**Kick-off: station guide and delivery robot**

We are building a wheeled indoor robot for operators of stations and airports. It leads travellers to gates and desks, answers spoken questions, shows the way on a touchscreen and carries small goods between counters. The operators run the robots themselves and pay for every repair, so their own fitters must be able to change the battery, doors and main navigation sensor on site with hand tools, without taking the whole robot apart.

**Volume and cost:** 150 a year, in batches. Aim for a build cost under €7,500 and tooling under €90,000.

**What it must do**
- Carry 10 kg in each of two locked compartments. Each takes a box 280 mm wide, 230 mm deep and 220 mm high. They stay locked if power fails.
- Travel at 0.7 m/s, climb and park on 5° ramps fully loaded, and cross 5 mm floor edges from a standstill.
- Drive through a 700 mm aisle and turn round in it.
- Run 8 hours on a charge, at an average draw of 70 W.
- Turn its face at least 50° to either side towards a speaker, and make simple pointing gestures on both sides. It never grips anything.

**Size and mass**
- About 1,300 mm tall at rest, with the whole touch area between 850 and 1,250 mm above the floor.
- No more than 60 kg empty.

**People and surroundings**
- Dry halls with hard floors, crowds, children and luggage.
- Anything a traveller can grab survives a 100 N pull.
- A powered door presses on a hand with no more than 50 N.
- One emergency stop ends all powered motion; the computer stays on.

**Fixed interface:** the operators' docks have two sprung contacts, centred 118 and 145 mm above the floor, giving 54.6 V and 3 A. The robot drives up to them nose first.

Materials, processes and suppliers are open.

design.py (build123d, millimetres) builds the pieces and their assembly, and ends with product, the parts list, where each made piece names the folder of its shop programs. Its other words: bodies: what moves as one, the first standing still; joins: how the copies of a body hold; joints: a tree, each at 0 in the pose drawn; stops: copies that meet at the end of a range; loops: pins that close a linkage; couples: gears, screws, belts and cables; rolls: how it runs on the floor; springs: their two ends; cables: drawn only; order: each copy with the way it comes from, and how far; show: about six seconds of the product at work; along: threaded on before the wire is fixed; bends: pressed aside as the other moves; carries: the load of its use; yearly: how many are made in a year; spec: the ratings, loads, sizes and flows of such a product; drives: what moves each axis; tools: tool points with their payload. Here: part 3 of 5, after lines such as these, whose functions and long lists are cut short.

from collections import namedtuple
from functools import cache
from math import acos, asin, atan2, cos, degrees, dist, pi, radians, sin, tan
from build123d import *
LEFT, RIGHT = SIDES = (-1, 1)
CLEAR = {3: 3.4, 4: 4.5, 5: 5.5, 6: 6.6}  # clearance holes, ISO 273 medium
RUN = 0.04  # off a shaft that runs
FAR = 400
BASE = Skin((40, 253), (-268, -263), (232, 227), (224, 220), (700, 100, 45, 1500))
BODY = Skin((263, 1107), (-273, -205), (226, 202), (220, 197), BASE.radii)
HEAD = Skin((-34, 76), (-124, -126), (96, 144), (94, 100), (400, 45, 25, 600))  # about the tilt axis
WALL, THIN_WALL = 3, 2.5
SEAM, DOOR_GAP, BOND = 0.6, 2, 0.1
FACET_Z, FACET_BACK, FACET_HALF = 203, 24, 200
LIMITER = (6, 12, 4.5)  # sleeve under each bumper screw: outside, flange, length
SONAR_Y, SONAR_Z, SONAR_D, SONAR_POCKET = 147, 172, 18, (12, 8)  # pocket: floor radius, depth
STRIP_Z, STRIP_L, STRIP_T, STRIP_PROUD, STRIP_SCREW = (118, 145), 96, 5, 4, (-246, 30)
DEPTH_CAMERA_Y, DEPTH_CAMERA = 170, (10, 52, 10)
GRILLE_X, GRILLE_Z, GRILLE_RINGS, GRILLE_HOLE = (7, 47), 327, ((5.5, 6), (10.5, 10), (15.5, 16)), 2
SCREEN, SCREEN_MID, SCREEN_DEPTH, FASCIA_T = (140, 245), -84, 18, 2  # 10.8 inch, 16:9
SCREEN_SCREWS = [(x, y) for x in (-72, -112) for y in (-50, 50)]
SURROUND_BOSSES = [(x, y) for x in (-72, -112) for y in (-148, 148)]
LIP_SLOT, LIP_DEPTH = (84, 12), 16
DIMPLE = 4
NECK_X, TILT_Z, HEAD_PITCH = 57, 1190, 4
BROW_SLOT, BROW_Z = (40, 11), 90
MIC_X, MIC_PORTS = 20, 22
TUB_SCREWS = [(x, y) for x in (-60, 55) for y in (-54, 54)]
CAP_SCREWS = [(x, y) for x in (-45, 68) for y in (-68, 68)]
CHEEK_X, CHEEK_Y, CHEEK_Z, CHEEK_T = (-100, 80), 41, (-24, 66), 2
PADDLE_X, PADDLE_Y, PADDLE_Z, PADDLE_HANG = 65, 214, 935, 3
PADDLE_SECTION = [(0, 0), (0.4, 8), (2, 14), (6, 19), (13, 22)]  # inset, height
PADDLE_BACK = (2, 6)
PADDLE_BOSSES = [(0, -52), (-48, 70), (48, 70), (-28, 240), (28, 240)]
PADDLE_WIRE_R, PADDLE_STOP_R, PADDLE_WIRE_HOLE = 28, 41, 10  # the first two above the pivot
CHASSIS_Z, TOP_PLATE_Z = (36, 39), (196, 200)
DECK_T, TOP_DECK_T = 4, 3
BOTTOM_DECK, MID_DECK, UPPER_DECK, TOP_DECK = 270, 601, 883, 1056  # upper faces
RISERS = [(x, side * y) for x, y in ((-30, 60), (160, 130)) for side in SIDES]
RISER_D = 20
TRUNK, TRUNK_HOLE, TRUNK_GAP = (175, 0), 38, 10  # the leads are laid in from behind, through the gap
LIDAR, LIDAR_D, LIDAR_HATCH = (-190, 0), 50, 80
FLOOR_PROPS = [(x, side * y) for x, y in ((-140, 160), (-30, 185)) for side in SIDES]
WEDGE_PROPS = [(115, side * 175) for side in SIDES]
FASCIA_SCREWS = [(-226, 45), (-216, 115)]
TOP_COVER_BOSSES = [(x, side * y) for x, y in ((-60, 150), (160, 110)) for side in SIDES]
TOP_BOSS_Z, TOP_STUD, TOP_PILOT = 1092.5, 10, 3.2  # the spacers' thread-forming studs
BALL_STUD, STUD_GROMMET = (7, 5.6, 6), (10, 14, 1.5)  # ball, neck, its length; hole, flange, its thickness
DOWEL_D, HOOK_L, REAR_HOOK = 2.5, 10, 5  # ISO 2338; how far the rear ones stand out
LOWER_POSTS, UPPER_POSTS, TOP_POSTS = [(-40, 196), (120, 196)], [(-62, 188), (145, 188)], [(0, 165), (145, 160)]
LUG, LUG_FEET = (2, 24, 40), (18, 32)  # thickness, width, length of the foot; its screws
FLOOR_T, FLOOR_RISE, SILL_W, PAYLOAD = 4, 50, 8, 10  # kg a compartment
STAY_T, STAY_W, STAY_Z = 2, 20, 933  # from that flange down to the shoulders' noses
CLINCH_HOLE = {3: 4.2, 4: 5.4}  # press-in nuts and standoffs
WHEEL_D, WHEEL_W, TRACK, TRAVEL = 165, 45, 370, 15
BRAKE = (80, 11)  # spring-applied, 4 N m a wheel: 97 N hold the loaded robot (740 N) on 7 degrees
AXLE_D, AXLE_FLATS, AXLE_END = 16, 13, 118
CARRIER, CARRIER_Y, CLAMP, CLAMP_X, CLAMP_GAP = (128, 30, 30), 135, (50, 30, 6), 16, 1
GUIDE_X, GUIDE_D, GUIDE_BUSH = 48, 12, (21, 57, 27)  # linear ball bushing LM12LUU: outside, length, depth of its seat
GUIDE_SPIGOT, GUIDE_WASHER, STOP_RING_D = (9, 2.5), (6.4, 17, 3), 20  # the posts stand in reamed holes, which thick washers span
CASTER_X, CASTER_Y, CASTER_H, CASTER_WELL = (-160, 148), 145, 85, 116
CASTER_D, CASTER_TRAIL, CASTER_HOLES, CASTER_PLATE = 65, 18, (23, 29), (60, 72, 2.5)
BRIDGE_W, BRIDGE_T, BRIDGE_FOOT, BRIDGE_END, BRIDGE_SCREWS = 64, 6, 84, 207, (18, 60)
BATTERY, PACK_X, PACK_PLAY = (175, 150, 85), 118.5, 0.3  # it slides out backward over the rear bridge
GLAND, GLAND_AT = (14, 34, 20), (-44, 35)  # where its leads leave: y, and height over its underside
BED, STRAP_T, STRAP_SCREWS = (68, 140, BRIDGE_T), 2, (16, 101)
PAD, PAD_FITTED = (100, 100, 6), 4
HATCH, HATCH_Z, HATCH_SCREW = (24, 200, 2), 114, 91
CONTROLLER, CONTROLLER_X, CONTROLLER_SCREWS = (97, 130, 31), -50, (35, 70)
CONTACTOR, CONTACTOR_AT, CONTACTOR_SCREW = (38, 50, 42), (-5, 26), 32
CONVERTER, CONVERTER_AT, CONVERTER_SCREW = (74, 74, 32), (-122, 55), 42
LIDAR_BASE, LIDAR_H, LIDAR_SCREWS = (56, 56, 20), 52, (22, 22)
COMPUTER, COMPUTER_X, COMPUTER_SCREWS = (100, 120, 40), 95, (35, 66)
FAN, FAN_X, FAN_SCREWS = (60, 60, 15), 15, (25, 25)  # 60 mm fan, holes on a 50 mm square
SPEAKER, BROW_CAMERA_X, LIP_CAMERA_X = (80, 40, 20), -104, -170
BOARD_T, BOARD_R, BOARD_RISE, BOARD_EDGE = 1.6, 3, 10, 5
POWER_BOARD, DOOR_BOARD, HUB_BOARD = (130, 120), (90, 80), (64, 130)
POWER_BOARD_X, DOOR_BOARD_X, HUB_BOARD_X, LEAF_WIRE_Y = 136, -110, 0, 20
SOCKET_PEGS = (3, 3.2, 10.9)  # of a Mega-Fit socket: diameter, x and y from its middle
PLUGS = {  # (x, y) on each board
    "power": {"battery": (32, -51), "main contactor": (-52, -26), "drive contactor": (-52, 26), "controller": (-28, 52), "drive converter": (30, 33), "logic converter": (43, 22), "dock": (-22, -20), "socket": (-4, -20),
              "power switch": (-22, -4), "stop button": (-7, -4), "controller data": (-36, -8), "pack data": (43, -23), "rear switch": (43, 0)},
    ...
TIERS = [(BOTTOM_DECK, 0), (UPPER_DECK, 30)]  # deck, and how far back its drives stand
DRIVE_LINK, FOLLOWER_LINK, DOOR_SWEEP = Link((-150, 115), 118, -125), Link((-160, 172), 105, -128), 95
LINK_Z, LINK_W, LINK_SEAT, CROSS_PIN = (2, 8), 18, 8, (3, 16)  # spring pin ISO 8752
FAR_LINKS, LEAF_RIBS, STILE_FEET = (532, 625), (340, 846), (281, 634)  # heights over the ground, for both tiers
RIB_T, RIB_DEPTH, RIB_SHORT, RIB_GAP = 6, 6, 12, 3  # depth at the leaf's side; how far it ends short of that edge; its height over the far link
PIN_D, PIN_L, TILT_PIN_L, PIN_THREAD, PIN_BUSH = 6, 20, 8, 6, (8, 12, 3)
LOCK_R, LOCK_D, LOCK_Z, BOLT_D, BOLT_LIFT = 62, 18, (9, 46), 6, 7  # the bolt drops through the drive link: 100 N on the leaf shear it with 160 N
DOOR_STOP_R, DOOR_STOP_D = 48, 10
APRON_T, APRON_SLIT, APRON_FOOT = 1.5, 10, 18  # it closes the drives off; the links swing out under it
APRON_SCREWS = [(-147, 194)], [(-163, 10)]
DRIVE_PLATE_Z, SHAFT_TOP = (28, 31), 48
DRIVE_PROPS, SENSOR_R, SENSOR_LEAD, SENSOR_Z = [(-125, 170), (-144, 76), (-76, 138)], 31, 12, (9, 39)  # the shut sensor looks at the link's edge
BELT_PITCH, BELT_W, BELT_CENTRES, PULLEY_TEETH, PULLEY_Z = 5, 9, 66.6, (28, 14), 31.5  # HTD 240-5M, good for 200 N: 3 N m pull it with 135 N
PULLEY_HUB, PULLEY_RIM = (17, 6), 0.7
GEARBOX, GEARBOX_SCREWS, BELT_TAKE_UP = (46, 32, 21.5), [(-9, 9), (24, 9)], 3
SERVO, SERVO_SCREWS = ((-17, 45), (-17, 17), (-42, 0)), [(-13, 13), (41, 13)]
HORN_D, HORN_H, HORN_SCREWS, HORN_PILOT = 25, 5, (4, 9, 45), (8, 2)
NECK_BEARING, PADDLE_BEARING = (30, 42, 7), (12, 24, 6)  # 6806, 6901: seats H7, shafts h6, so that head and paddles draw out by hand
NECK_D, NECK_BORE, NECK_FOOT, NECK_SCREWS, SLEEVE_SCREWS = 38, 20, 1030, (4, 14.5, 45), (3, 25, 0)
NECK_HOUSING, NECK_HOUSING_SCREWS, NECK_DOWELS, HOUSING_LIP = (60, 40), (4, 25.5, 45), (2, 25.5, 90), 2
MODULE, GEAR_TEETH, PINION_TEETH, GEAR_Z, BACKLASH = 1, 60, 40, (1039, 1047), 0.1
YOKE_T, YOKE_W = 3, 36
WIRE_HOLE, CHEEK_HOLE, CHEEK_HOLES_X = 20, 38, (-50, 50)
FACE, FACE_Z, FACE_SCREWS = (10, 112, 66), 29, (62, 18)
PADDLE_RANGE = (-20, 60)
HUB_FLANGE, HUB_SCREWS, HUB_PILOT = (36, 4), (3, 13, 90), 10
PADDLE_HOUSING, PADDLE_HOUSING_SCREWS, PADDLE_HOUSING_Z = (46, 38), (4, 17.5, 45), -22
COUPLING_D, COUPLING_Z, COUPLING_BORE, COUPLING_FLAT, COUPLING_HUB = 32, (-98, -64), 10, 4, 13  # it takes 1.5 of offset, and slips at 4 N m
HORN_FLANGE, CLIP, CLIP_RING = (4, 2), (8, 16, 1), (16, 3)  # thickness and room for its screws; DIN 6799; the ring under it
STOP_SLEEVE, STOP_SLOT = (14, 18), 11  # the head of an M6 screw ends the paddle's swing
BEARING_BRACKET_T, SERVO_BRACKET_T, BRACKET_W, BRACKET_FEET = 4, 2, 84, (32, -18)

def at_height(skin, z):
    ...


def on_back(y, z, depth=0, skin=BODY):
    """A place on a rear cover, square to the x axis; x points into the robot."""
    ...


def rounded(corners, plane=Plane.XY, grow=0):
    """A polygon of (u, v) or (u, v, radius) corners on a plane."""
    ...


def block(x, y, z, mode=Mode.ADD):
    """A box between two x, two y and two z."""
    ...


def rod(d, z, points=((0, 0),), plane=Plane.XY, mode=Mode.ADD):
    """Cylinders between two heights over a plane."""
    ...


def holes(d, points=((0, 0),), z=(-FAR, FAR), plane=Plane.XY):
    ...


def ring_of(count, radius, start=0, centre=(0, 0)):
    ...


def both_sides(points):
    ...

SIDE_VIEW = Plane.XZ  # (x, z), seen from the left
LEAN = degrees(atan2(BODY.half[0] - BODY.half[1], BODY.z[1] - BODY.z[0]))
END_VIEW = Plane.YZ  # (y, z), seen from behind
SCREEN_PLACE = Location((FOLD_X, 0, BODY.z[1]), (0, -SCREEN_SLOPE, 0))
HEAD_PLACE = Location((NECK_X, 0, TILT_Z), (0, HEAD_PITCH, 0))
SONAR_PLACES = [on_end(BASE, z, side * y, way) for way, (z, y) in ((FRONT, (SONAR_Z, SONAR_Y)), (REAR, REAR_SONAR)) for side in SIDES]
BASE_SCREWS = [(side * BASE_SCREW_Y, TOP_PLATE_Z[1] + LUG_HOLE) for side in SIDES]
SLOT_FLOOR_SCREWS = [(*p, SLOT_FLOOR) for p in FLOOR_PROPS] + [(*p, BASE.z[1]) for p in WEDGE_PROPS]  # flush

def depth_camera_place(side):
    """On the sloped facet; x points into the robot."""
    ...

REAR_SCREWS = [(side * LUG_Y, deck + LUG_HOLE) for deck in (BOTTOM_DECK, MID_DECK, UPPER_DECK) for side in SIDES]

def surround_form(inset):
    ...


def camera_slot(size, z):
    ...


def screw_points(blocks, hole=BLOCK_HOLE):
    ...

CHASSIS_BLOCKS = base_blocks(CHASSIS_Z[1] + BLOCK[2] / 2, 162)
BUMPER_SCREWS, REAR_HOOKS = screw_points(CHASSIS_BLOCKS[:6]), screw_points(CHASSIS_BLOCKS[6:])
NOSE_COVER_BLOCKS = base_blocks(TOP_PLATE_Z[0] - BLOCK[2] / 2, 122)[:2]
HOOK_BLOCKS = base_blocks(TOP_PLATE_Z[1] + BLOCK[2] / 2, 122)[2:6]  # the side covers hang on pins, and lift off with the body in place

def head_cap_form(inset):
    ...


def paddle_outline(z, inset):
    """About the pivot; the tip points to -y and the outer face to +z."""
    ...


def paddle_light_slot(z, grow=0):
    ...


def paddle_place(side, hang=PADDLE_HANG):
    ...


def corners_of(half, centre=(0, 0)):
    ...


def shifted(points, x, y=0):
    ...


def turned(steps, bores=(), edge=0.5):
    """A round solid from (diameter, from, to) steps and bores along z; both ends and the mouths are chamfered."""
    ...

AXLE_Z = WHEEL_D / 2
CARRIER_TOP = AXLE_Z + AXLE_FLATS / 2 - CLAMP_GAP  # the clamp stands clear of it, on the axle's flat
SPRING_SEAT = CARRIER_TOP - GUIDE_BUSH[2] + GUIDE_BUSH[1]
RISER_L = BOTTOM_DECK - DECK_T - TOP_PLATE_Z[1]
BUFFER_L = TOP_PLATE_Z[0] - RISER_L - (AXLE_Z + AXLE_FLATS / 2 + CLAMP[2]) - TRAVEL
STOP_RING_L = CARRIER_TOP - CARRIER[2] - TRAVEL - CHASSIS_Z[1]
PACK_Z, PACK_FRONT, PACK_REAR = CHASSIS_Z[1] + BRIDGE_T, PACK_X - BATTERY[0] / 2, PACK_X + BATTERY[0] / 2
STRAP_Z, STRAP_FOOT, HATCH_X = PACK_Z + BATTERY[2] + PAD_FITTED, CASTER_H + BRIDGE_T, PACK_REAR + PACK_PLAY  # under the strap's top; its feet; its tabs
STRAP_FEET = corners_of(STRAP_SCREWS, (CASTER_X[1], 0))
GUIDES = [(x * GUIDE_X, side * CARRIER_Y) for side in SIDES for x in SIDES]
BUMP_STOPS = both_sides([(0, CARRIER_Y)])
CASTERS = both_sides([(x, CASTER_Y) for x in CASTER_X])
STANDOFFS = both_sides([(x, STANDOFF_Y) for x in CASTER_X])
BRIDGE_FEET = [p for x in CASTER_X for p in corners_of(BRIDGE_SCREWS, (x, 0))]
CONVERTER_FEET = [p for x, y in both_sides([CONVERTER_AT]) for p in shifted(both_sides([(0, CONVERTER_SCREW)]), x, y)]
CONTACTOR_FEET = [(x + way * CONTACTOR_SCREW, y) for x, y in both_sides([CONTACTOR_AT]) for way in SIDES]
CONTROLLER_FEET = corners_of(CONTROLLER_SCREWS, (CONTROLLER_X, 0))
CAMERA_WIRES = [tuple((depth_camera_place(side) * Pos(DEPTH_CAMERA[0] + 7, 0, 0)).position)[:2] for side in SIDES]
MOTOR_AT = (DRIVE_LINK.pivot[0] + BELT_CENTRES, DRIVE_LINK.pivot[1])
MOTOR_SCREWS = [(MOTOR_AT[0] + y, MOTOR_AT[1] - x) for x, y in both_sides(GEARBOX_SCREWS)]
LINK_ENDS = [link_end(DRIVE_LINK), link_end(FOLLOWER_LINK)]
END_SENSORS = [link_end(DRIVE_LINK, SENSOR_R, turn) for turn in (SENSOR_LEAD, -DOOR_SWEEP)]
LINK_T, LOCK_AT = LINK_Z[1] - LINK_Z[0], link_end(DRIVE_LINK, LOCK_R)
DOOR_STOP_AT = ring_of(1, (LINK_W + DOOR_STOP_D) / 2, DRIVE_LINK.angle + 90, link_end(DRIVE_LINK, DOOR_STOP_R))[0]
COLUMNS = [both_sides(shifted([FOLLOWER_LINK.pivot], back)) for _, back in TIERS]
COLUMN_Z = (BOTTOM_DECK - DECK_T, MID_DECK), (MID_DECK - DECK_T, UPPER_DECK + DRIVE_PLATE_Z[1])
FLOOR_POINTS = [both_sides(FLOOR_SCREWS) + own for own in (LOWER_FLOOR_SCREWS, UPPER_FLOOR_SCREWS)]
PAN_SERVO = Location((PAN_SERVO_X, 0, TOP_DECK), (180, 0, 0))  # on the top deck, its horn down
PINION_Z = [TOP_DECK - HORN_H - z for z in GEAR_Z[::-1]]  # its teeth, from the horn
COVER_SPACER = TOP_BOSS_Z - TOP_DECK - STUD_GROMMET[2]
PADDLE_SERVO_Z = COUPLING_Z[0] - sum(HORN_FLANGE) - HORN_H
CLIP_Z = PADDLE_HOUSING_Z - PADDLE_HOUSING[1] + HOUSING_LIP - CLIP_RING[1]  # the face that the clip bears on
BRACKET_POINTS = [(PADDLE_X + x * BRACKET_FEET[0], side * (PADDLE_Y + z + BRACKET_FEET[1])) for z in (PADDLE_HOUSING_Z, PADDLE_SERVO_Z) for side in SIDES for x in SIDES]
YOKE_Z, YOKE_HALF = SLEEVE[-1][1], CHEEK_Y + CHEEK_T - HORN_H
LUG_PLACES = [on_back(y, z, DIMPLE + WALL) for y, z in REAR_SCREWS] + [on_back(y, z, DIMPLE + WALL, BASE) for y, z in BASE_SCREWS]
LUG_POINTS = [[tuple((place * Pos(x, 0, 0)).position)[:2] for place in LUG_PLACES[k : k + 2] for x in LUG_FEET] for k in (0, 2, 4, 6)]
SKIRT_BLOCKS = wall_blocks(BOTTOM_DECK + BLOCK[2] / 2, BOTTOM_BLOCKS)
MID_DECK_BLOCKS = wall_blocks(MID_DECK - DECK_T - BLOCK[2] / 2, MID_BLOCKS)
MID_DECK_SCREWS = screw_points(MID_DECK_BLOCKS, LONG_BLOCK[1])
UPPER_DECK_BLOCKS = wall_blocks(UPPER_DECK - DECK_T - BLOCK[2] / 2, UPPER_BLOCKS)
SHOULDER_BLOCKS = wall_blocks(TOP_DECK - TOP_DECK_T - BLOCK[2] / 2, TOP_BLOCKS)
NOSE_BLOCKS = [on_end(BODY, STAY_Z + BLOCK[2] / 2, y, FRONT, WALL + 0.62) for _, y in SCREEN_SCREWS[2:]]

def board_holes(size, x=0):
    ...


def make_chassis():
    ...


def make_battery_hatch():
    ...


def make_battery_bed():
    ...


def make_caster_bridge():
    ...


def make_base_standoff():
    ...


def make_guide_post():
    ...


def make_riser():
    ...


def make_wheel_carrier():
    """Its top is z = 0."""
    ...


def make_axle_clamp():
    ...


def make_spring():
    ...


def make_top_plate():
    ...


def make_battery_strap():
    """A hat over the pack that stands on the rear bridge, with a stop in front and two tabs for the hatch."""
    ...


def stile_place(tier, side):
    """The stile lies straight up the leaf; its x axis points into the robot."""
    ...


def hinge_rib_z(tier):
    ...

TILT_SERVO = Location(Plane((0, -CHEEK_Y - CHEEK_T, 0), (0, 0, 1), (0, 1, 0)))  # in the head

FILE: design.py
@cache
def make_paddle_back():
    swing = PADDLE_RANGE[1] - degrees((STOP_SLOT - HEADS["ISO4762"][6][0]) / 2 / PADDLE_STOP_R)
    with BuildPart() as back:
        extrude(paddle_outline(PADDLE_BACK[0], THIN_WALL + 0.8), PADDLE_BACK[1] - PADDLE_BACK[0], dir=(0, 0, 1))
        with BuildSketch():  # the light's lead passes in the inner lane, and the stop runs in the outer one
            for radius, width in ((PADDLE_WIRE_R + 1.5, 14), (PADDLE_STOP_R, STOP_SLOT)):
                SlotArc(CenterArc((0, 0), radius, 90 - swing, 2 * swing, mode=Mode.PRIVATE), width)
        extrude(amount=10, mode=Mode.SUBTRACT)
        holes(HUB_PILOT)
        holes(CLEAR[4], ring_of(*HUB_SCREWS))
        holes(CLEAR[3], [(x, -down) for x, down in PADDLE_BOSSES])
    return back.part


# ======================================================================== circuit boards


def bare_board(size):
    with BuildPart() as board:
        with BuildSketch():
            RectangleRounded(*size, BOARD_R)
        extrude(amount=BOARD_T)
        holes(3.2, board_holes(size))
    return board.part


def make_power_board():
    d, dx, dy = SOCKET_PEGS
    with BuildPart() as board:
        add(bare_board(POWER_BOARD))
        holes(d, [(x + dx, y + way * dy) for x, y in (PLUGS["power"][f"{name} contactor"] for name in ("main", "drive")) for way in SIDES])
    return board.part


@cache
def make_door_board():
    return bare_board(DOOR_BOARD)


def make_hub_board():
    return bare_board(HUB_BOARD)


# ======================================================================== bought parts

HEADS = {"ISO4762": {6: (10, 6)}, "ISO7380": {3: (5.7, 1.65), 4: (7.6, 2.2), 6: (10.5, 3.3)}, "ISO10642": {3: (6.72, 1.86), 4: (8.96, 2.48)}, "TAPPING": {2.9: (5.5, 2.4), 3.9: (7.4, 3.2)}}


@cache
def make_screw(name):
    """By its standard name, such as ISO7380 M4x8."""
    kind, size = name.split()
    d, length = map(float, size.strip("M").split("x"))
    across, high = HEADS[kind][d] if kind in HEADS else (d, 0)
    r, h = d / 2, across / 2
    tip = [(0, -length), (0.2 * r, -length), (r, 0.8 * d - length)] if kind == "TAPPING" else [(0, -length), (0.76 * r, -length), (r, 0.12 * d - length)]
    head = {"ISO4762": [(r, 0), (h, 0), (h, 0.9 * high), (0.9 * h, high)], "ISO7380": [(r, 0), (h, 0), (h, 0.15 * high), (0.8 * h, 0.65 * high), (0.42 * h, high)],
            "ISO10642": [(r, -high), (h, 0)], "ISO4026": [(r, 0)], "TAPPING": [(r, 0), (h, 0), (h, 0.58 * high), (0.66 * h, high)]}[kind]
    top = head[-1][1]
    with BuildPart() as screw:
        revolve(rounded(tip + head + [(0, top)], SIDE_VIEW), Axis.Z)
        with BuildSketch(Plane.XY.offset(top)):
            RegularPolygon((0.45 if kind == "ISO4762" else 0.3) * d, 6)
        extrude(amount=-0.4 * d, mode=Mode.SUBTRACT)
    return screw.part


@cache
def make_pivot_screw(length):
    """A shoulder screw; the shoulder's end is z = 0."""
    with BuildPart() as screw:
        add(turned([(5, -PIN_THREAD, 0), (PIN_D - RUN, 0, length), (10, length, length + 4.5)]))
        with BuildSketch(Plane.XY.offset(length + 4.5)):
            RegularPolygon(1.75, 6)
        extrude(amount=-2.5, mode=Mode.SUBTRACT)
    return screw.part


@cache
def make_nut(d, across, high):
    with BuildPart() as nut:
        with BuildSketch():
            RegularPolygon(across / 2, 6, major_radius=False)
        extrude(amount=high)
        holes(d)
    return nut.part


@cache
def make_spacer(length, stud=6):
    """Hexagon spacer M4, with its stud under z = 0."""
    with BuildPart() as spacer:
        add(make_nut(4, 7, length))
        rod(4, (-stud, length - 10))
    return spacer.part


@cache
def make_sleeve(bore, outside, z, flange=0, rim=1):
    """Bushes, inserts, press-in nuts and rings; a flange lies on z = 0."""
    return turned([(outside, *z)] + [(flange, 0, rim)] * bool(flange), [(bore, -FAR, FAR)], 0)


@cache
def make_dowel(length, d=DOWEL_D):
    return turned([(d, 0, length)], edge=d / 10)


@cache
def make_cross_pin():
    """A slotted spring pin, as it sits in its hole; the slot is left out"""
    return make_sleeve(CROSS_PIN[0] - 1.2, CROSS_PIN[0], (0, CROSS_PIN[1]))


@cache
def make_clip():
    groove, outside, t = CLIP
    with BuildPart() as clip:
        add(make_sleeve(groove, outside, (0, t)))
        block((0, outside), (0.5 - groove / 2, groove / 2 - 0.5), (0, t), Mode.SUBTRACT)
    return clip.part


@cache
def make_ball_stud():
    ball, neck, length = BALL_STUD
    with BuildPart() as stud:
        add(turned([(ball, -length - 5, -length), (neck, -length, 0), (4, 0, 6)], edge=0))
        fillet(stud.edges().group_by(Axis.Z)[0], 3)
    return stud.part


def make_blanking_plug():
    """Its barb snaps under the deck."""
    r, under_deck = LIDAR_HATCH / 2, -DECK_T - 0.1
    with BuildPart() as plug:
        with BuildSketch(SIDE_VIEW):
            Polygon((0, 0), (r - 1.3, 0), (r - 1.3, -7), (r - 0.5, -7), (r + 0.4, under_deck), (r - 0.1, under_deck), (r - 0.1, 0), (r + 3, 0), (r + 3, 1.2), (0, 1.2), align=None)
        revolve(axis=Axis.Z)
    return plug.part


@cache
def make_cable_tie():
    """Round the trunk; its head rests on the grommet."""
    with BuildPart() as tie:
        rod(TRUNK_HOLE - 4.4, (0, 3.6))
        block((TRUNK_HOLE / 2 - 4, TRUNK_HOLE / 2 + 2), (-3, 3), (0, 3.6))
        holes(TRUNK_HOLE - 6.8)
    return tie.part


@cache
def make_bush(bore, size):
    return make_sleeve(bore, size[0], (-size[2], 0), size[1])


@cache
def make_inner_ring(size):
    return make_sleeve(size[0], size[0] + 3.8, (0, size[2]))


@cache
def make_outer_ring(size):
    return make_sleeve(size[0] + 4.3, size[1], (0, size[2]))


@cache
def make_buffer():
    return turned([(RISER_D, -BUFFER_L, 0), (6, 0, 10)])


@cache
def make_door_stop():
    return turned([(DOOR_STOP_D, 0, DOOR_STOP_D), (4, -DECK_T, 0)])


@cache
def make_door_lock():
    with BuildPart() as lock:
        add(turned([(LOCK_D, *LOCK_Z)]))
        holes(BOLT_D + 0.06, z=(0, LOCK_Z[0] + 5))
        holes(2 * BOLT_D + 0.06, z=(LOCK_Z[0] + 5, LOCK_Z[1] - 5))
    return lock.part


@cache
def make_lock_bolt():
    return turned([(BOLT_D, LOCK_Z[0] - BOLT_LIFT, LOCK_Z[0] + 5), (2 * BOLT_D, LOCK_Z[0] + 5, LOCK_Z[1] - 5 - BOLT_LIFT)])


COUPLING_SCREWS = [COUPLING_Z[0] + COUPLING_HUB / 2, COUPLING_Z[1] - COUPLING_HUB / 2]


@cache
def make_coupling():
    with BuildPart() as coupling:
        add(turned([(COUPLING_D, *COUPLING_Z)]))
        with BuildPart(mode=Mode.SUBTRACT):
            rod(COUPLING_BORE, COUPLING_Z)
            block((-FAR, FAR), (COUPLING_FLAT + RUN / 2, FAR), COUPLING_Z, Mode.SUBTRACT)
        holes(5, [(0, z) for z in COUPLING_SCREWS], (-FAR, 0), SIDE_VIEW)
    return coupling.part


@cache
def make_hub_stator():
    """The wheel's middle is the origin, and z points inward along the axle."""
    with BuildPart() as stator:
        add(turned([(AXLE_D, -16, TRACK / 2 - AXLE_END), (112, -12, 12), (BRAKE[0], WHEEL_W / 2 + 0.5, WHEEL_W / 2 + BRAKE[1])]))
        for way in SIDES:
            block((-FAR, FAR), (way * AXLE_FLATS / 2, way * FAR), (WHEEL_W / 2 + BRAKE[1] + 1, FAR), Mode.SUBTRACT)
    return stator.part


@cache
def make_hub_rotor():
    half = WHEEL_W / 2
    with BuildPart() as rotor:
        add(turned([(130, -half, half)], edge=2))
        holes(114, z=(-12.1, 12.1))
        holes(AXLE_D + 0.06, z=(-17, half))
    return rotor.part


@cache
def make_tyre():
    with BuildPart() as tyre:
        rod(WHEEL_D, (2 - WHEEL_W / 2, WHEEL_W / 2 - 2))
        fillet(tyre.edges().filter_by(GeomType.CIRCLE), 8)
        holes(130)
    return tyre.part


@cache
def make_caster_plate():
    """Its top is z = 0."""
    with BuildPart() as plate:
        with BuildSketch():
            RectangleRounded(*CASTER_PLATE[:2], 6)
        extrude(amount=-CASTER_PLATE[2])
        add(turned([(16, -16, -13.05), (10, -13.05, -9), (44, -9, -1)], edge=0))
        holes(CLEAR[6], corners_of(CASTER_HOLES))
    return plate.part


@cache
def make_caster_fork():
    axle = (CASTER_TRAIL, CASTER_D / 2 - CASTER_H)
    with BuildPart() as fork:
        rod(44, (-18, -9))
        extrude(rounded([(-20, -17), (20, -17), (axle[0] + 16, axle[1] - 10, 8), (axle[0] - 10, axle[1] - 10, 8)], SIDE_VIEW), 4.9, both=True)
        holes(10.06, z=(-13, 0))
        holes(17, z=(-16.5, -13))
        holes(10.06, [axle], plane=SIDE_VIEW)
    return fork.part


@cache
def make_caster_wheel():
    with BuildPart() as wheel:
        for way in SIDES:
            rod(CASTER_D, (way * 5, way * 20), plane=SIDE_VIEW)
        fillet(wheel.edges().filter_by(GeomType.CIRCLE), 3)
        rod(10, (-5, 5), plane=SIDE_VIEW)
    return wheel.part


def case(size, radius=3):
    with BuildPart() as unit:
        with BuildSketch():
            RectangleRounded(*size[:2], radius)
        extrude(amount=size[2])
    return unit.part


def flanged_case(size, screws, fins=0):
    """An electronic unit on a base flange 2 thick."""
    with BuildPart() as unit:
        add(case(size))
        add(case((size[0], 2 * screws[-1][1] + 10, 2)))
        holes(CLEAR[4], screws)
        for k in range(fins):
            y = size[1] * ((k + 1) / (fins + 1) - 0.5)
            block((-FAR, FAR), (y - 2, y + 2), (size[2] - 4, FAR), Mode.SUBTRACT)
    return unit.part


def make_battery():
    with BuildPart() as pack:
        add(case(BATTERY, 6))
        with Locations((BATTERY[0] / 2 + GLAND[0] / 2, *GLAND_AT)):
            Box(*GLAND)
    return pack.part


def make_battery_pad():
    return case(PAD)


def make_motor_controller():
    return flanged_case(CONTROLLER, corners_of(CONTROLLER_SCREWS))


def make_converter():
    return flanged_case(CONVERTER, both_sides([(0, CONVERTER_SCREW)]), 8)


@cache
def make_contactor():
    return flanged_case(CONTACTOR, both_sides([(0, CONTACTOR_SCREW)]))


def make_computer():
    with BuildPart() as computer:
        add(flanged_case(COMPUTER, corners_of(COMPUTER_SCREWS)))
        for y in range(-48, 49, 8):  # heat sink
            if abs(abs(y) - FAN_SCREWS[1]) > 3:
                block((-FAR, FAR), (y - 2, y + 2), (COMPUTER[2] - 8, FAR), Mode.SUBTRACT)
        holes(4, corners_of(FAN_SCREWS, (FAN_X, 0)), (COMPUTER[2] - 8, FAR))
    return computer.part


def make_fan():
    with BuildPart() as fan:
        add(case(FAN, 4))
        holes(57)
        rod(26, (0, FAN[2] - 1))
        with PolarLocations(16, 7), Locations(Pos(4, 0, FAN[2] / 2) * Rot(40, 0, 0)):
            Box(15.6, 1, 14)
        with PolarLocations(20, 4, 45):
            Box(19, 3, 1.5, align=(Align.CENTER, Align.CENTER, Align.MIN))
        holes(CLEAR[4], corners_of(FAN_SCREWS))
    return fan.part


def make_lidar():
    with BuildPart() as lidar:
        add(case(LIDAR_BASE, 5))
        add(turned([(LIDAR_D, 0, LIDAR_H)], edge=2))
        holes(CLEAR[3], corners_of(LIDAR_SCREWS))
    return lidar.part


@cache
def make_sonar():
    """Its flange lies on z = 0."""
    return turned([(SONAR_D, -20, 0), (SONAR_D + 4, 0, 2)])


@cache
def make_depth_camera():
    deep, wide, high = DEPTH_CAMERA
    with BuildPart() as camera:
        block((0, deep - BOND), (-wide / 2, wide / 2), (-high / 2, high / 2))
        holes(6, [(y, 0) for y in (-18, 0, 18)], (0, 0.6), END_VIEW)
    return camera.part

def slot_camera(slot, form, z, x):
    """A camera behind a slot in a cover; module and clear window are one piece"""
    with BuildPart() as camera:
        extrude(Pos(x, 0, 0) * camera_slot([size - 2 * BOND for size in slot], z), -FAR)
        add(Pos(0.3, 0, 0) * form, mode=Mode.INTERSECT)
        holes(6, [(0, z)], (-FAR, camera.part.bounding_box().min.X + 1), END_VIEW)
    return camera.part


def make_brow_camera():
    return slot_camera(BROW_SLOT, head_cap_form(0), BROW_Z, BROW_CAMERA_X)


def make_lip_camera():
    return slot_camera(LIP_SLOT, surround_form(0), -LIP_DEPTH, LIP_CAMERA_X)


def make_touchscreen():
    with BuildPart() as screen:
        add(Pos(SCREEN_MID, 0, -SCREEN_DEPTH) * case((*SCREEN, SCREEN_DEPTH), 2.5))
        holes(4, SCREEN_SCREWS, (-SCREEN_DEPTH, 9 - SCREEN_DEPTH))
    return screen.part


def make_face_display():
    """Its board lies on z = 0."""
    with BuildPart() as display:
        add(case((*FACE[1:], FACE[0]), 1))
        add(case((2 * FACE_SCREWS[0] + 8, FACE[2], 2), 1))
        holes(CLEAR[3], corners_of(FACE_SCREWS))
    return display.part


def make_microphones():
    with BuildPart() as array:
        rod(2 * MIC_PORTS + 16, (-5, 0))
        holes(2, ring_of(4, MIC_PORTS, 45), (-1, 0))
    return array.part


@cache
def make_speaker():
    """A closed box with two drivers; its face is z = 0."""
    with BuildPart() as speaker:
        add(Pos(0, 0, -SPEAKER[2]) * case(SPEAKER, 6))
        holes(34, [(x * (GRILLE_X[1] - GRILLE_X[0]) / 2, 0) for x in SIDES], (-3, 0))
    return speaker.part


@cache
def make_paddle_light():
    under = PADDLE_SECTION[-1][1] - THIN_WALL - BOND
    with BuildPart() as light:
        extrude(paddle_light_slot(under), THIN_WALL)
        extrude(paddle_light_slot(under, 3), -3)
    return light.part


def make_stop_button():
    with BuildPart() as button:
        add(turned([(22, -32, 0), (30, 0, 8), (18, 8, 14), (40, 14, 24)], edge=0))
        fillet(button.edges().group_by(Axis.Z)[-1], 6)
    return button.part


def make_power_switch():
    return turned([(19, -32, 0), (22, 0, 2), (14, 2, 3)])


def make_charging_socket():
    return turned([(16, -16, 0), (19, 0, 6)], [(12.5, -2, 6)])


@cache
def make_servo_case():
    """Its face is z = 0, with the output at the origin."""
    with BuildPart() as servo:
        block(*SERVO)
        fillet(servo.edges().filter_by(Axis.Z), 2)
        holes(10.06, z=(-10, 0))
        holes(14.5, z=(-12.1, -9.9))
        holes(3, both_sides(SERVO_SCREWS), (-6, 0))
    return servo.part


@cache
def make_servo_horn():
    with BuildPart() as horn:
        add(turned([(14, -12, -10), (10, -10, 0.1), (HORN_D, 0.1, HORN_H)], edge=0))
        holes(3, ring_of(*HORN_SCREWS), (0, HORN_H))
        holes(HORN_PILOT[0], z=(HORN_H - HORN_PILOT[1], HORN_H))
    return horn.part


@cache
def make_door_motor():
    """Worm gearbox, motor and encoder; the face is z = 0, with the output at the origin."""
    length, _, high = GEARBOX
    with BuildPart() as motor:
        add(Pos(length / 2 - 15, 0, -high) * case(GEARBOX))
        rod(24.4, (length - 16, length + 24), [(0, -12.5)], END_VIEW)
        holes(PIN_D + 0.02, z=(-16, 0))
        holes(20.5, z=(-14.05, -7.95))
        holes(3, both_sides(GEARBOX_SCREWS), (-6, 0))
    return motor.part


@cache
def make_door_motor_shaft():
    top = SHAFT_TOP - DRIVE_PLATE_Z[0]
    with BuildPart() as shaft:
        add(turned([(PIN_D - RUN, -15, top), (20, -14, -8)]))
        block((PIN_D / 2 - 0.5, PIN_D), (-PIN_D, PIN_D), (PULLEY_Z + 0.5 - DRIVE_PLATE_Z[0], top), Mode.SUBTRACT)
    return shaft.part


def pulley_d(teeth):
    return teeth * BELT_PITCH / pi - 1.14


@cache
def make_pulley(teeth):
    d, (hub, low) = pulley_d(teeth), PULLEY_HUB
    lane = (low + PULLEY_RIM, low + PULLEY_RIM + BELT_W + 1)
    with BuildPart() as pulley:
        add(turned([(hub, 0, low), (d + 4, low, lane[0]), (d, *lane), (d + 4, lane[1], lane[1] + PULLEY_RIM)], [(PIN_D, 0, FAR)], 0))
        holes(3.2, ring_of(teeth, d / 2 - 0.5), lane)
        holes(4, [(0, low / 2)], (0, FAR), END_VIEW)
    return pulley.part


@cache
def make_belt():
    """Its back, round the tips of both pulleys."""
    large, small = (pulley_d(teeth) / 2 for teeth in PULLEY_TEETH)
    wrap = degrees(acos((large - small) / BELT_CENTRES))
    with BuildPart() as belt:
        for grow, mode in ((1.7, Mode.ADD), (0, Mode.SUBTRACT)):
            a, b = ring_of(1, large + grow, wrap)[0], ring_of(1, small + grow, wrap, (BELT_CENTRES, 0))[0]
            with BuildSketch():
                with BuildLine():
                    ThreePointArc(a, (-large - grow, 0), (a[0], -a[1]))
                    ThreePointArc(b, (BELT_CENTRES + small + grow, 0), (b[0], -b[1]))
                    for way in SIDES:
                        Line((a[0], way * a[1]), (b[0], way * b[1]))
                make_face()
            extrude(amount=BELT_W / 2, both=True, mode=mode)
    return belt.part


@cache
def make_end_sensor():
    return turned([(8, *SENSOR_Z)])


# ======================================================================== where the copies stand

FLIP = Rot(180, 0, 0)
OUTWARD, INWARD = Rot(0, -90, 0), Rot(0, 90, 0)  # turn a z axis along a place on the skin


def over(points, z, place=Location()):
    return [place * Pos(*p, z) for p in points]


def under(points, z, place=Location()):
    return [place * Pos(*p, z) * FLIP for p in points]


DOORS = [(deck, back, side) for deck, back in TIERS for side in SIDES]


def in_doors(points, z, angle=0, turn=Location()):
    """The same places in each of the four door drives."""
    return [Location((x + back, side * y, deck + z), (0, 0, side * angle)) * turn for deck, back, side in DOORS for x, y in points]


def on_columns(point, rise=0):
    """At the near and the far follower link of each door."""
    return [Location((point[0] + back, side * point[1], z + rise), (0, 0, side * FOLLOWER_LINK.angle)) for k, (deck, back, side) in enumerate(DOORS) for z in (deck + LINK_Z[0], FAR_LINKS[k // 2])]


def rib_places(z):
    return [Location((0, 0, z + RIB_T), (180, 0, 0)), Location((0, 0, z))]


def in_paddles(places, hang=PADDLE_HANG):
    return [paddle_place(side, hang) * place for side in SIDES for place in places]


COVER_BLOCKS = {name: CHASSIS_BLOCKS[k : k + 2] + (NOSE_COVER_BLOCKS + HOOK_BLOCKS)[k : k + 2] for name, k in (("Front cover", 0), ("Left base cover", 2), ("Right base cover", 4), ("Base rear cover", 6))}
LONG_BLOCKS = {}
for hand, k in (("Left", 0), ("Right", 3)):
    COVER_BLOCKS |= {f"{hand} skirt": SKIRT_BLOCKS[k : k + 3], f"{hand} flank": [UPPER_DECK_BLOCKS[k]],
                     f"{hand} black panel": UPPER_DECK_BLOCKS[k + 1 : k + 3], f"{hand} shoulder": SHOULDER_BLOCKS[k : k + 3] + [NOSE_BLOCKS[k // 3]]}
    LONG_BLOCKS |= {f"{hand} flank": [MID_DECK_BLOCKS[k]], f"{hand} black panel": MID_DECK_BLOCKS[k + 1 : k + 3]}

WHEELS = [Location(Plane((0, side * TRACK / 2, AXLE_Z), (side, 0, 0), (0, -side, 0))) for side in SIDES]
BOARDS = [(POWER_BOARD, POWER_BOARD_X, STRAP_Z), *[(DOOR_BOARD, DOOR_BOARD_X + back, deck - DECK_T) for deck, back in TIERS], (HUB_BOARD, HUB_BOARD_X, UPPER_DECK - DECK_T)]
BOARD_PLACES = [Pos(x, 0, z + BOARD_RISE) for _, x, z in BOARDS]
DRIVE_LINKS, FOLLOWER_LINKS = in_doors([DRIVE_LINK.pivot], LINK_Z[0], DRIVE_LINK.angle), on_columns(FOLLOWER_LINK.pivot)
COLUMN_PLACES = [[Location((x, y, z[0]), (0, 0, side * FOLLOWER_LINK.angle)) for side, (x, y) in zip(SIDES, points)] for points, z in zip(COLUMNS, COLUMN_Z)]
PULLEYS = in_doors([DRIVE_LINK.pivot], PULLEY_Z, DRIVE_LINK.angle), in_doors([MOTOR_AT], PULLEY_Z)
NECK, HATCH_PLACE = Pos(NECK_X, 0, 0), Pos(HATCH_X, 0, HATCH_Z) * INWARD
SERVOS = [PAN_SERVO, HEAD_PLACE * TILT_SERVO, *in_paddles([Pos(0, 0, PADDLE_SERVO_Z) * Rot(0, 0, 90)], 0)]
HORNS = [PAN_SERVO * Rot(0, 0, 180 / PINION_TEETH), Pos(NECK_X, 0, TILT_Z) * TILT_SERVO, *in_paddles([Pos(0, 0, PADDLE_SERVO_Z)])]
NECK_BEARINGS = [NECK * Pos(0, 0, TOP_DECK + z) for z in (0, NECK_HOUSING[1] - HOUSING_LIP - NECK_BEARING[2])]
PADDLE_BEARINGS = in_paddles([Pos(0, 0, PADDLE_HOUSING_Z - z) for z in (PADDLE_BEARING[2], PADDLE_HOUSING[1] - HOUSING_LIP)], 0)
FACE_PLACE = HEAD_PLACE * Location(Plane((CHEEK_X[0], 0, FACE_Z), (0, 1, 0), (-1, 0, 0)))
COMPUTER_PLACE = Pos(COMPUTER_X, 0, UPPER_DECK)
FAN_PLACE = COMPUTER_PLACE * Pos(FAN_X, 0, COMPUTER[2])
SPEAKERS = [Pos(0, side * at_height(BODY, 0)[2], 0) * Rot(0, 0, 90 + 90 * side) * Rot(90 - LEAN, 0, 0) * Pos(-side * sum(GRILLE_X) / 2, GRILLE_Z, -WALL - BOND) for side in SIDES]
DECKS = (BOTTOM_DECK, MID_DECK, UPPER_DECK)
HATCH_POINTS = both_sides([(0, HATCH_SCREW)])

PLACES = {
    "Battery nut": over(STRAP_FEET, STRAP_FOOT + STRAP_T) + under(HATCH_POINTS, -STRAP_T, HATCH_PLACE),
    "Caster bridge": [Pos(x, 0, CHASSIS_Z[1]) for x in CASTER_X],
    "Caster plate": over(CASTERS, CASTER_H),
    "Caster fork": over(CASTERS, CASTER_H),
    "Caster wheel": over(shifted(CASTERS, CASTER_TRAIL), CASTER_D / 2),
    "Base standoff": over(STANDOFFS, CASTER_H + BRIDGE_T),
    "Guide post": over(GUIDES, CHASSIS_Z[1] - GUIDE_SPIGOT[1]),
    "Guide washer": under(GUIDES, CHASSIS_Z[0]) + over(GUIDES, TOP_PLATE_Z[1]),
    "Stop ring": over(GUIDES, CHASSIS_Z[1]),
    "Wheel carrier": over(BUMP_STOPS, CARRIER_TOP),
    "Guide bush": over(GUIDES, CARRIER_TOP - GUIDE_BUSH[2]),
    "Hub stator": WHEELS,
    "Hub rotor": WHEELS,
    "Tyre": WHEELS,
    "Axle clamp": over(BUMP_STOPS, AXLE_Z + AXLE_FLATS / 2),
    "Spring": over(GUIDES, SPRING_SEAT),
    "Contactor": [Pos(*p, TOP_PLATE_Z[0]) * Rot(0, 0, 90) * FLIP for p in both_sides([CONTACTOR_AT])],
    "Board standoff": [place for size, x, z in BOARDS for place in over(board_holes(size, x), z)],
    "Door board": BOARD_PLACES[1:3],
    "Grommet": [Pos(*TRUNK, z) for z in (TOP_PLATE_Z[1], *DECKS)],
    "Camera grommet": under(CAMERA_WIRES, TOP_PLATE_Z[0]),
    "Cable tie": [Pos(*TRUNK, z + 1.5) for z in DECKS],
    "Hook pin": over(screw_points(HOOK_BLOCKS), TOP_PLATE_Z[0]) + over(REAR_HOOKS, CHASSIS_Z[1] + REAR_HOOK - HOOK_L),
    "Riser": over(RISERS, TOP_PLATE_Z[1]) + over(BUMP_STOPS, TOP_PLATE_Z[0] - RISER_L),
    "Buffer": over(BUMP_STOPS, TOP_PLATE_Z[0] - RISER_L),
    "Slot spacer": over(FLOOR_PROPS, TOP_PLATE_Z[1]),
    "Wedge spacer": over(WEDGE_PROPS, TOP_PLATE_Z[1]),
    "Fixing block": [place for places in COVER_BLOCKS.values() for place in places],
    "Long block": [place for places in LONG_BLOCKS.values() for place in places],
    "Sonar": [place * Pos(SONAR_POCKET[1] - BOND, 0, 0) * OUTWARD for place in SONAR_PLACES],
    "Sonar nut": [place * Pos(SONAR_POCKET[1] + WALL, 0, 0) * INWARD for place in SONAR_PLACES],
    "Charging strip": [Pos(0, 0, z) for z in STRIP_Z],
    "Bumper sleeve": under(BUMPER_SCREWS, CHASSIS_Z[0] - LIMITER[2]),
    "Depth camera": [depth_camera_place(side) for side in SIDES],
    "Lower post": over(both_sides(LOWER_POSTS), BOTTOM_DECK),
    "Upper post": over(both_sides(UPPER_POSTS), MID_DECK),
    "Top post": over(both_sides(TOP_POSTS), UPPER_DECK),
    "Cover lug": LUG_PLACES,
    "Lug nut": [place * Pos(LUG[0], 0, 0) * INWARD for place in LUG_PLACES],
    "Floor spacer": over(FLOOR_POINTS[0], BOTTOM_DECK),
    "Liner": [Pos(back, 0, z + FLOOR_T) for (_, back), z in zip(TIERS, (BOTTOM_DECK + FLOOR_RISE, MID_DECK))],
    "Speaker": SPEAKERS,
    "Deck bush": in_doors([DRIVE_LINK.pivot], 0),
    "Plate bush": in_doors([DRIVE_LINK.pivot], DRIVE_PLATE_Z[0], turn=FLIP),
    "Column bush": over(COLUMNS[0], BOTTOM_DECK) + under(COLUMNS[0], MID_DECK - DECK_T) + over(COLUMNS[1], MID_DECK) + under(COLUMNS[1], UPPER_DECK + DRIVE_PLATE_Z[0]),
    "Door shaft": in_doors([DRIVE_LINK.pivot], 0, DRIVE_LINK.angle),
    "Lower column": COLUMN_PLACES[0],
    "Leaf stile": [stile_place(tier, side) for tier in range(len(TIERS)) for side in SIDES],
    "Lower leaf rib": rib_places(LEAF_RIBS[0]),
    "Upper leaf rib": rib_places(LEAF_RIBS[1]),
    "Lower hinge rib": rib_places(hinge_rib_z(0)),
    "Upper hinge rib": rib_places(hinge_rib_z(1)),
    "Upper column": COLUMN_PLACES[1],
    "Cross pin": [link * Pos(0, CROSS_PIN[1] / 2, LINK_T / 2) * Rot(90, 0, 0) for k, first in enumerate(DRIVE_LINKS) for link in [first, *FOLLOWER_LINKS[2 * k : 2 * k + 2]]],
    "Drive link": DRIVE_LINKS,
    "Follower link": FOLLOWER_LINKS,
    "Door pin": in_doors(LINK_ENDS[:1], LINK_Z[1]),
    "Hinge pin": on_columns(LINK_ENDS[1]),
    "Door stop": in_doors([DOOR_STOP_AT], 0),
    "Door lock": in_doors([LOCK_AT], 0),
    "Lock bolt": in_doors([LOCK_AT], 0),
    "Lock nut": [place for pair in zip(in_doors([LOCK_AT], DRIVE_PLATE_Z[1]), in_doors([LOCK_AT], DRIVE_PLATE_Z[0], turn=FLIP)) for place in pair],
    "Drive spacer": in_doors(DRIVE_PROPS, 0),
    "Drive plate": [Pos(back, 0, deck + DRIVE_PLATE_Z[side == LEFT]) * Rot(90 - 90 * side, 0, 0) for deck, back, side in DOORS],
    "Door motor": in_doors([MOTOR_AT], DRIVE_PLATE_Z[0], -90),
    "Door motor shaft": in_doors([MOTOR_AT], DRIVE_PLATE_Z[0]),
    "Large pulley": PULLEYS[0],
    "Small pulley": PULLEYS[1],
    "Belt": in_doors([DRIVE_LINK.pivot], PULLEY_Z + PULLEY_HUB[1] + PULLEY_RIM + (BELT_W + 1) / 2),
    "End sensor": in_doors(END_SENSORS, 0),
    "Sensor nut": [place for pair in zip(in_doors(END_SENSORS, DRIVE_PLATE_Z[1]), in_doors(END_SENSORS, DRIVE_PLATE_Z[0], turn=FLIP)) for place in pair],
    "Servo case": SERVOS,
    "Servo horn": HORNS,
    "Bearing bracket": in_paddles([Pos(0, 0, PADDLE_HOUSING_Z)], 0),
    "Servo bracket": in_paddles([Pos(0, 0, PADDLE_SERVO_Z)], 0),
    "Paddle housing": in_paddles([Pos(0, 0, PADDLE_HOUSING_Z) * FLIP], 0),
    "Paddle bearing inner": PADDLE_BEARINGS,
    "Paddle bearing outer": PADDLE_BEARINGS,
    "Paddle spacer": in_paddles([Pos(0, 0, PADDLE_HOUSING_Z - PADDLE_BEARING[2]) * FLIP], 0),
    "Horn shaft": in_paddles([Pos(0, 0, PADDLE_SERVO_Z + HORN_H)]),
    "Coupling": in_paddles([Location()]),
    "Clip ring": in_paddles([Pos(0, 0, CLIP_Z)]),
    "Shaft clip": in_paddles([Pos(0, 0, CLIP_Z - CLIP[2]) * Rot(0, 0, -90)], 0),
    "Stop sleeve": in_paddles([Pos(0, PADDLE_STOP_R, PADDLE_HOUSING_Z + BEARING_BRACKET_T)], 0),
    "Bracket grommet": in_paddles([Pos(0, PADDLE_WIRE_R, PADDLE_HOUSING_Z + BEARING_BRACKET_T)], 0),
    "Paddle shaft": in_paddles([Location()]),
    "Paddle back": in_paddles([Location()]),
    "Paddle shell": in_paddles([Location()]),
    "Paddle light": in_paddles([Location()]),
    "Neck bearing inner": NECK_BEARINGS,
    "Neck bearing outer": NECK_BEARINGS,
    "Neck dowel": over(ring_of(*NECK_DOWELS), TOP_DECK - TOP_DECK_T, NECK),
    "Shoulder stay": [Pos(0, y, 0) for _, y in SCREEN_SCREWS[2:]],
    "Cover spacer": under(TOP_COVER_BOSSES, TOP_BOSS_Z),
    "Ball stud": over(TOP_COVER_BOSSES, TOP_BOSS_Z - COVER_SPACER),
    "Stud grommet": over(TOP_COVER_BOSSES, TOP_DECK),
    "Cheek nut": over(TUB_SCREWS, CHEEK_Z[0] + CHEEK_T, HEAD_PLACE) + under(corners_of(FACE_SCREWS), -CHEEK_T, FACE_PLACE),
}

SCREWS = {
    "Caster screw": ("ISO7380 M6x10", under([p for at in CASTERS for p in corners_of(CASTER_HOLES, at)], CASTER_H - CASTER_PLATE[2])),
    "Standoff screw": ("ISO7380 M6x16", under(STANDOFFS, CASTER_H)),
    "Bridge screw": ("ISO7380 M6x8", under(BRIDGE_FEET, CHASSIS_Z[0])),
    "Guide screw": ("ISO7380 M6x16", under(GUIDES, CHASSIS_Z[0] - GUIDE_WASHER[2])),
    "Clamp screw": ("ISO4762 M6x16", over([(x * CLAMP_X, side * CARRIER_Y) for side in SIDES for x in SIDES], AXLE_Z + AXLE_FLATS / 2 + CLAMP[2])),
    "Strap screw": ("ISO7380 M4x12", under(STRAP_FEET, CASTER_H)),
    "Hatch screw": ("ISO7380 M4x8", over(HATCH_POINTS, HATCH[2], HATCH_PLACE)),
    "Board screw": ("ISO7380 M3x6", [place for (size, *_), board in zip(BOARDS, BOARD_PLACES) for place in over(board_holes(size), BOARD_T, board)]),
    "Riser screw": ("ISO7380 M6x16", under(RISERS, TOP_PLATE_Z[0]) + over(BUMP_STOPS, TOP_PLATE_Z[1])),
    "Controller screw": ("ISO7380 M4x6", over(CONTROLLER_FEET, CHASSIS_Z[1] + 2)),
    "Power unit screw": ("ISO7380 M4x6", under(CONTACTOR_FEET + CONVERTER_FEET, TOP_PLATE_Z[0] - 2)),
    "Lidar screw": ("ISO7380 M3x25", over(corners_of(LIDAR_SCREWS, LIDAR), TOP_PLATE_Z[1] + LIDAR_BASE[2])),
    "Top plate screw": ("ISO7380 M6x16", over(GUIDES, TOP_PLATE_Z[1] + GUIDE_WASHER[2]) + over(STANDOFFS, TOP_PLATE_Z[1])),
    "Contact screw": ("TAPPING 3.9x13", under(both_sides([STRIP_SCREW]), STRIP_Z[0] - STRIP_T / 2) + over(both_sides([STRIP_SCREW]), STRIP_Z[1] + STRIP_T / 2)),
    "Front cover screw": ("TAPPING 3.9x13", over(screw_points(NOSE_COVER_BLOCKS), TOP_PLATE_Z[1])),
    "Bumper screw": ("TAPPING 3.9x19", under(BUMPER_SCREWS, CHASSIS_Z[0] - LIMITER[2] - 1)),
    "Fascia screw": ("ISO7380 M4x8", over(both_sides(FASCIA_SCREWS), FACET_Z + 1)),
    "Slot floor screw": ("ISO10642 M4x10", [Pos(*p) for p in SLOT_FLOOR_SCREWS]),
    "Body screw": ("ISO7380 M6x16", over(RISERS, BOTTOM_DECK)),
    "Post foot screw": ("ISO7380 M6x16", [place for posts, deck in zip((LOWER_POSTS, UPPER_POSTS, TOP_POSTS), DECKS) for place in under(both_sides(posts), deck - DECK_T)]),
    "Post head screw": ("ISO7380 M6x16", [place for posts, deck in zip((LOWER_POSTS, UPPER_POSTS, TOP_POSTS), (*DECKS[1:], TOP_DECK)) for place in over(both_sides(posts), deck)]),
    "Lug screw": ("ISO7380 M4x6", [place for points, deck in zip(LUG_POINTS, (*DECKS, TOP_PLATE_Z[1])) for place in over(points, deck + LUG[0])]),
    "Skirt screw": ("TAPPING 3.9x13", under(screw_points(SKIRT_BLOCKS), BOTTOM_DECK - DECK_T)),
    "Panel screw": ("TAPPING 3.9x13", over(MID_DECK_SCREWS, MID_DECK) + over(screw_points(UPPER_DECK_BLOCKS), UPPER_DECK)),
    "Shoulder screw": ("TAPPING 3.9x13", over(screw_points(SHOULDER_BLOCKS), TOP_DECK) + under(screw_points(NOSE_BLOCKS), STAY_Z - STAY_T)),
    "Lower floor screw": ("ISO10642 M4x12", over(FLOOR_POINTS[0], BOTTOM_DECK + FLOOR_RISE + FLOOR_T)),
    "Upper floor screw": ("ISO10642 M4x8", over(FLOOR_POINTS[1], MID_DECK + FLOOR_T)),
    "Motor screw": ("ISO7380 M3x8", in_doors(MOTOR_SCREWS, DRIVE_PLATE_Z[1])),
    "Drive plate screw": ("ISO7380 M4x10", in_doors(DRIVE_PROPS, DRIVE_PLATE_Z[1])),
    "Apron screw": ("ISO7380 M4x6", [place for (deck, _), points in zip(TIERS, APRON_SCREWS) for place in over(both_sides(points), deck + APRON_T)]),
    "Pulley set screw": ("ISO4026 M4x6", [pulley * Pos(PIN_D / 2 + 5.5, 0, PULLEY_HUB[1] / 2) * INWARD for pair in zip(*PULLEYS) for pulley in pair]),
    "Computer screw": ("ISO7380 M4x6", over(corners_of(COMPUTER_SCREWS), 2, COMPUTER_PLACE)),
    "Fan screw": ("ISO7380 M4x20", over(corners_of(FAN_SCREWS), FAN[2], FAN_PLACE)),
    "Pan servo screw": ("ISO10642 M3x8", over(both_sides(SERVO_SCREWS), TOP_DECK_T, PAN_SERVO)),
    "Servo screw": ("ISO7380 M3x6", [place for servo, t in zip(SERVOS[1:], (CHEEK_T, SERVO_BRACKET_T, SERVO_BRACKET_T)) for place in over(both_sides(SERVO_SCREWS), t, servo)]),
    "Bearing bracket screw": ("ISO7380 M4x8", over(BRACKET_POINTS[:4], UPPER_DECK + BEARING_BRACKET_T)),
    "Servo bracket screw": ("ISO7380 M4x6", over(BRACKET_POINTS[4:], UPPER_DECK + SERVO_BRACKET_T)),
    "Paddle housing screw": ("ISO7380 M3x10", in_paddles(over(ring_of(*PADDLE_HOUSING_SCREWS), PADDLE_HOUSING_Z + BEARING_BRACKET_T), 0)),
    "Coupling screw": ("ISO7380 M3x8", in_paddles(over(ring_of(*HORN_SCREWS), PADDLE_SERVO_Z + HORN_H + HORN_FLANGE[0]))),
    "Coupling set screw": ("ISO4026 M5x12", in_paddles([Pos(0, COUPLING_FLAT + 12, z) * Rot(-90, 0, 0) for z in COUPLING_SCREWS])),
    "Stop screw": ("ISO4762 M6x25", in_paddles([Pos(0, PADDLE_STOP_R, PADDLE_HOUSING_Z + BEARING_BRACKET_T + STOP_SLEEVE[1])], 0)),
    "Hub screw": ("ISO7380 M4x8", in_paddles(over(ring_of(*HUB_SCREWS), PADDLE_BACK[1]))),
    "Paddle screw": ("TAPPING 2.9x13", in_paddles(under([(x, -down) for x, down in PADDLE_BOSSES], PADDLE_BACK[0]))),
    "Neck housing screw": ("ISO7380 M4x10", under(ring_of(*NECK_HOUSING_SCREWS), TOP_DECK - TOP_DECK_T, NECK)),
    "Pinion screw": ("ISO7380 M3x16", over(ring_of(*HORN_SCREWS), HORN_H + PINION_Z[1], HORNS[0])),
    "Gear set screw": ("ISO4026 M5x8", [NECK * Pos(NECK_BEARING[0] / 2 + 7, 0, (NECK_FOOT + GEAR_Z[0]) / 2) * INWARD]),
    "Screen screw": ("ISO7380 M4x10", [place for k in (0, 1) for place in under(SCREEN_SCREWS[2 * k : 2 * k + 2], -SCREEN_DEPTH - TOP_DECK_T - k * STAY_T, SCREEN_PLACE)]),
    "Surround screw": ("TAPPING 3.9x13", under(SURROUND_BOSSES, -SCREEN_DEPTH - TOP_DECK_T, SCREEN_PLACE)),
    "Yoke screw": ("ISO7380 M4x12", over(ring_of(*NECK_SCREWS), YOKE_Z + YOKE_T, NECK)),
    "Horn screw": ("ISO7380 M3x6", over(ring_of(*HORN_SCREWS), HORN_H + YOKE_T, HORNS[1])),
    "Face screw": ("ISO7380 M3x6", over(corners_of(FACE_SCREWS), 2, FACE_PLACE)),
    "Cap screw": ("TAPPING 2.9x9.5", under(CAP_SCREWS, CHEEK_Z[1] - CHEEK_T, HEAD_PLACE)),
    "Head shell screw": ("ISO7380 M3x16", under(TUB_SCREWS, HEAD.z[0], HEAD_PLACE)),
    "Sleeve screw": ("ISO7380 M3x6", under(ring_of(*SLEEVE_SCREWS), YOKE_Z - 3, NECK)),
    "Rear cover screw": ("ISO7380 M4x10", [on_back(y, z, DIMPLE) * OUTWARD for y, z in REAR_SCREWS]),
    "Base cover screw": ("ISO7380 M4x10", [on_back(y, z, DIMPLE, BASE) * OUTWARD for y, z in BASE_SCREWS]),
}
PLACES |= {name: places for name, (_, places) in SCREWS.items()}

if __name__ == "__main__":
    assembly = Compound(children=[
        Location() * make_chassis(),  # Chassis-1
        HATCH_PLACE * make_battery_hatch(),  # Battery hatch-1
        Pos(PACK_FRONT + BED[0] / 2, 0, CHASSIS_Z[1]) * make_battery_bed(),  # Battery bed-1
        *[place * make_sleeve(4, CLINCH_HOLE[4], (-0.9, 0), 7.9, 2) for place in PLACES["Battery nut"]],  # Battery nut
        *[place * make_caster_bridge() for place in PLACES["Caster bridge"]],  # Caster bridge
        *[place * make_caster_plate() for place in PLACES["Caster plate"]],  # Caster plate
        *[place * make_caster_fork() for place in PLACES["Caster fork"]],  # Caster fork
        *[place * make_caster_wheel() for place in PLACES["Caster wheel"]],  # Caster wheel
        *[place * make_base_standoff() for place in PLACES["Base standoff"]],  # Base standoff
        *[place * make_guide_post() for place in PLACES["Guide post"]],  # Guide post
        *[place * make_sleeve(*GUIDE_WASHER[:2], (0, GUIDE_WASHER[2])) for place in PLACES["Guide washer"]],  # Guide washer
        *[place * make_sleeve(GUIDE_D + 1, STOP_RING_D, (0, STOP_RING_L)) for place in PLACES["Stop ring"]],  # Stop ring
        *[place * make_wheel_carrier() for place in PLACES["Wheel carrier"]],  # Wheel carrier
        *[place * make_sleeve(GUIDE_D, GUIDE_BUSH[0] - 0.02, (0, GUIDE_BUSH[1])) for place in PLACES["Guide bush"]],  # Guide bush

        *[place * make_hub_stator() for place in PLACES["Hub stator"]],  # Hub stator
        *[place * make_hub_rotor() for place in PLACES["Hub rotor"]],  # Hub rotor
        *[place * make_tyre() for place in PLACES["Tyre"]],  # Tyre
        *[place * make_axle_clamp() for place in PLACES["Axle clamp"]],  # Axle clamp
        *[place * make_spring() for place in PLACES["Spring"]],  # Spring
        Pos(PACK_X, 0, PACK_Z) * make_battery(),  # Battery-1
        Pos(PACK_X, 0, STRAP_Z - PAD[2]) * make_battery_pad(),  # Battery pad-1
        Location() * make_battery_strap(),  # Battery strap-1
        *[place * make_sleeve(3, CLINCH_HOLE[3], (0, BOARD_RISE)) for place in PLACES["Board standoff"]],  # Board standoff
        BOARD_PLACES[0] * make_power_board(),  # Power board-1
        *[place * make_door_board() for place in PLACES["Door board"]],  # Door board
        BOARD_PLACES[3] * make_hub_board(),  # Hub board-1
        Location() * make_top_plate(),  # Top plate-1
        *[place * make_sleeve(TRUNK_HOLE - 4, TRUNK_HOLE, (-5, 0), TRUNK_HOLE + 4, 1.5) for place in PLACES["Grommet"]],  # Grommet
        *[place * make_sleeve(WIRE_HOLE - 2.5, WIRE_HOLE, (-3, 0), WIRE_HOLE + 3) for place in PLACES["Camera grommet"]],  # Camera grommet
        *[place * make_cable_tie() for place in PLACES["Cable tie"]],  # Cable tie
        *[place * make_dowel(HOOK_L) for place in PLACES["Hook pin"]],  # Hook pin
        *[place * make_riser() for place in PLACES["Riser"]],  # Riser
        *[place * make_buffer() for place in PLACES["Buffer"]],  # Buffer
        Pos(CONTROLLER_X, 0, CHASSIS_Z[1]) * make_motor_controller(),  # Motor controller-1
        *[place * make_contactor() for place in PLACES["Contactor"]],  # Contactor
        Pos(CONVERTER_AT[0], -CONVERTER_AT[1], TOP_PLATE_Z[0]) * FLIP * make_converter(),  # Drive converter-1
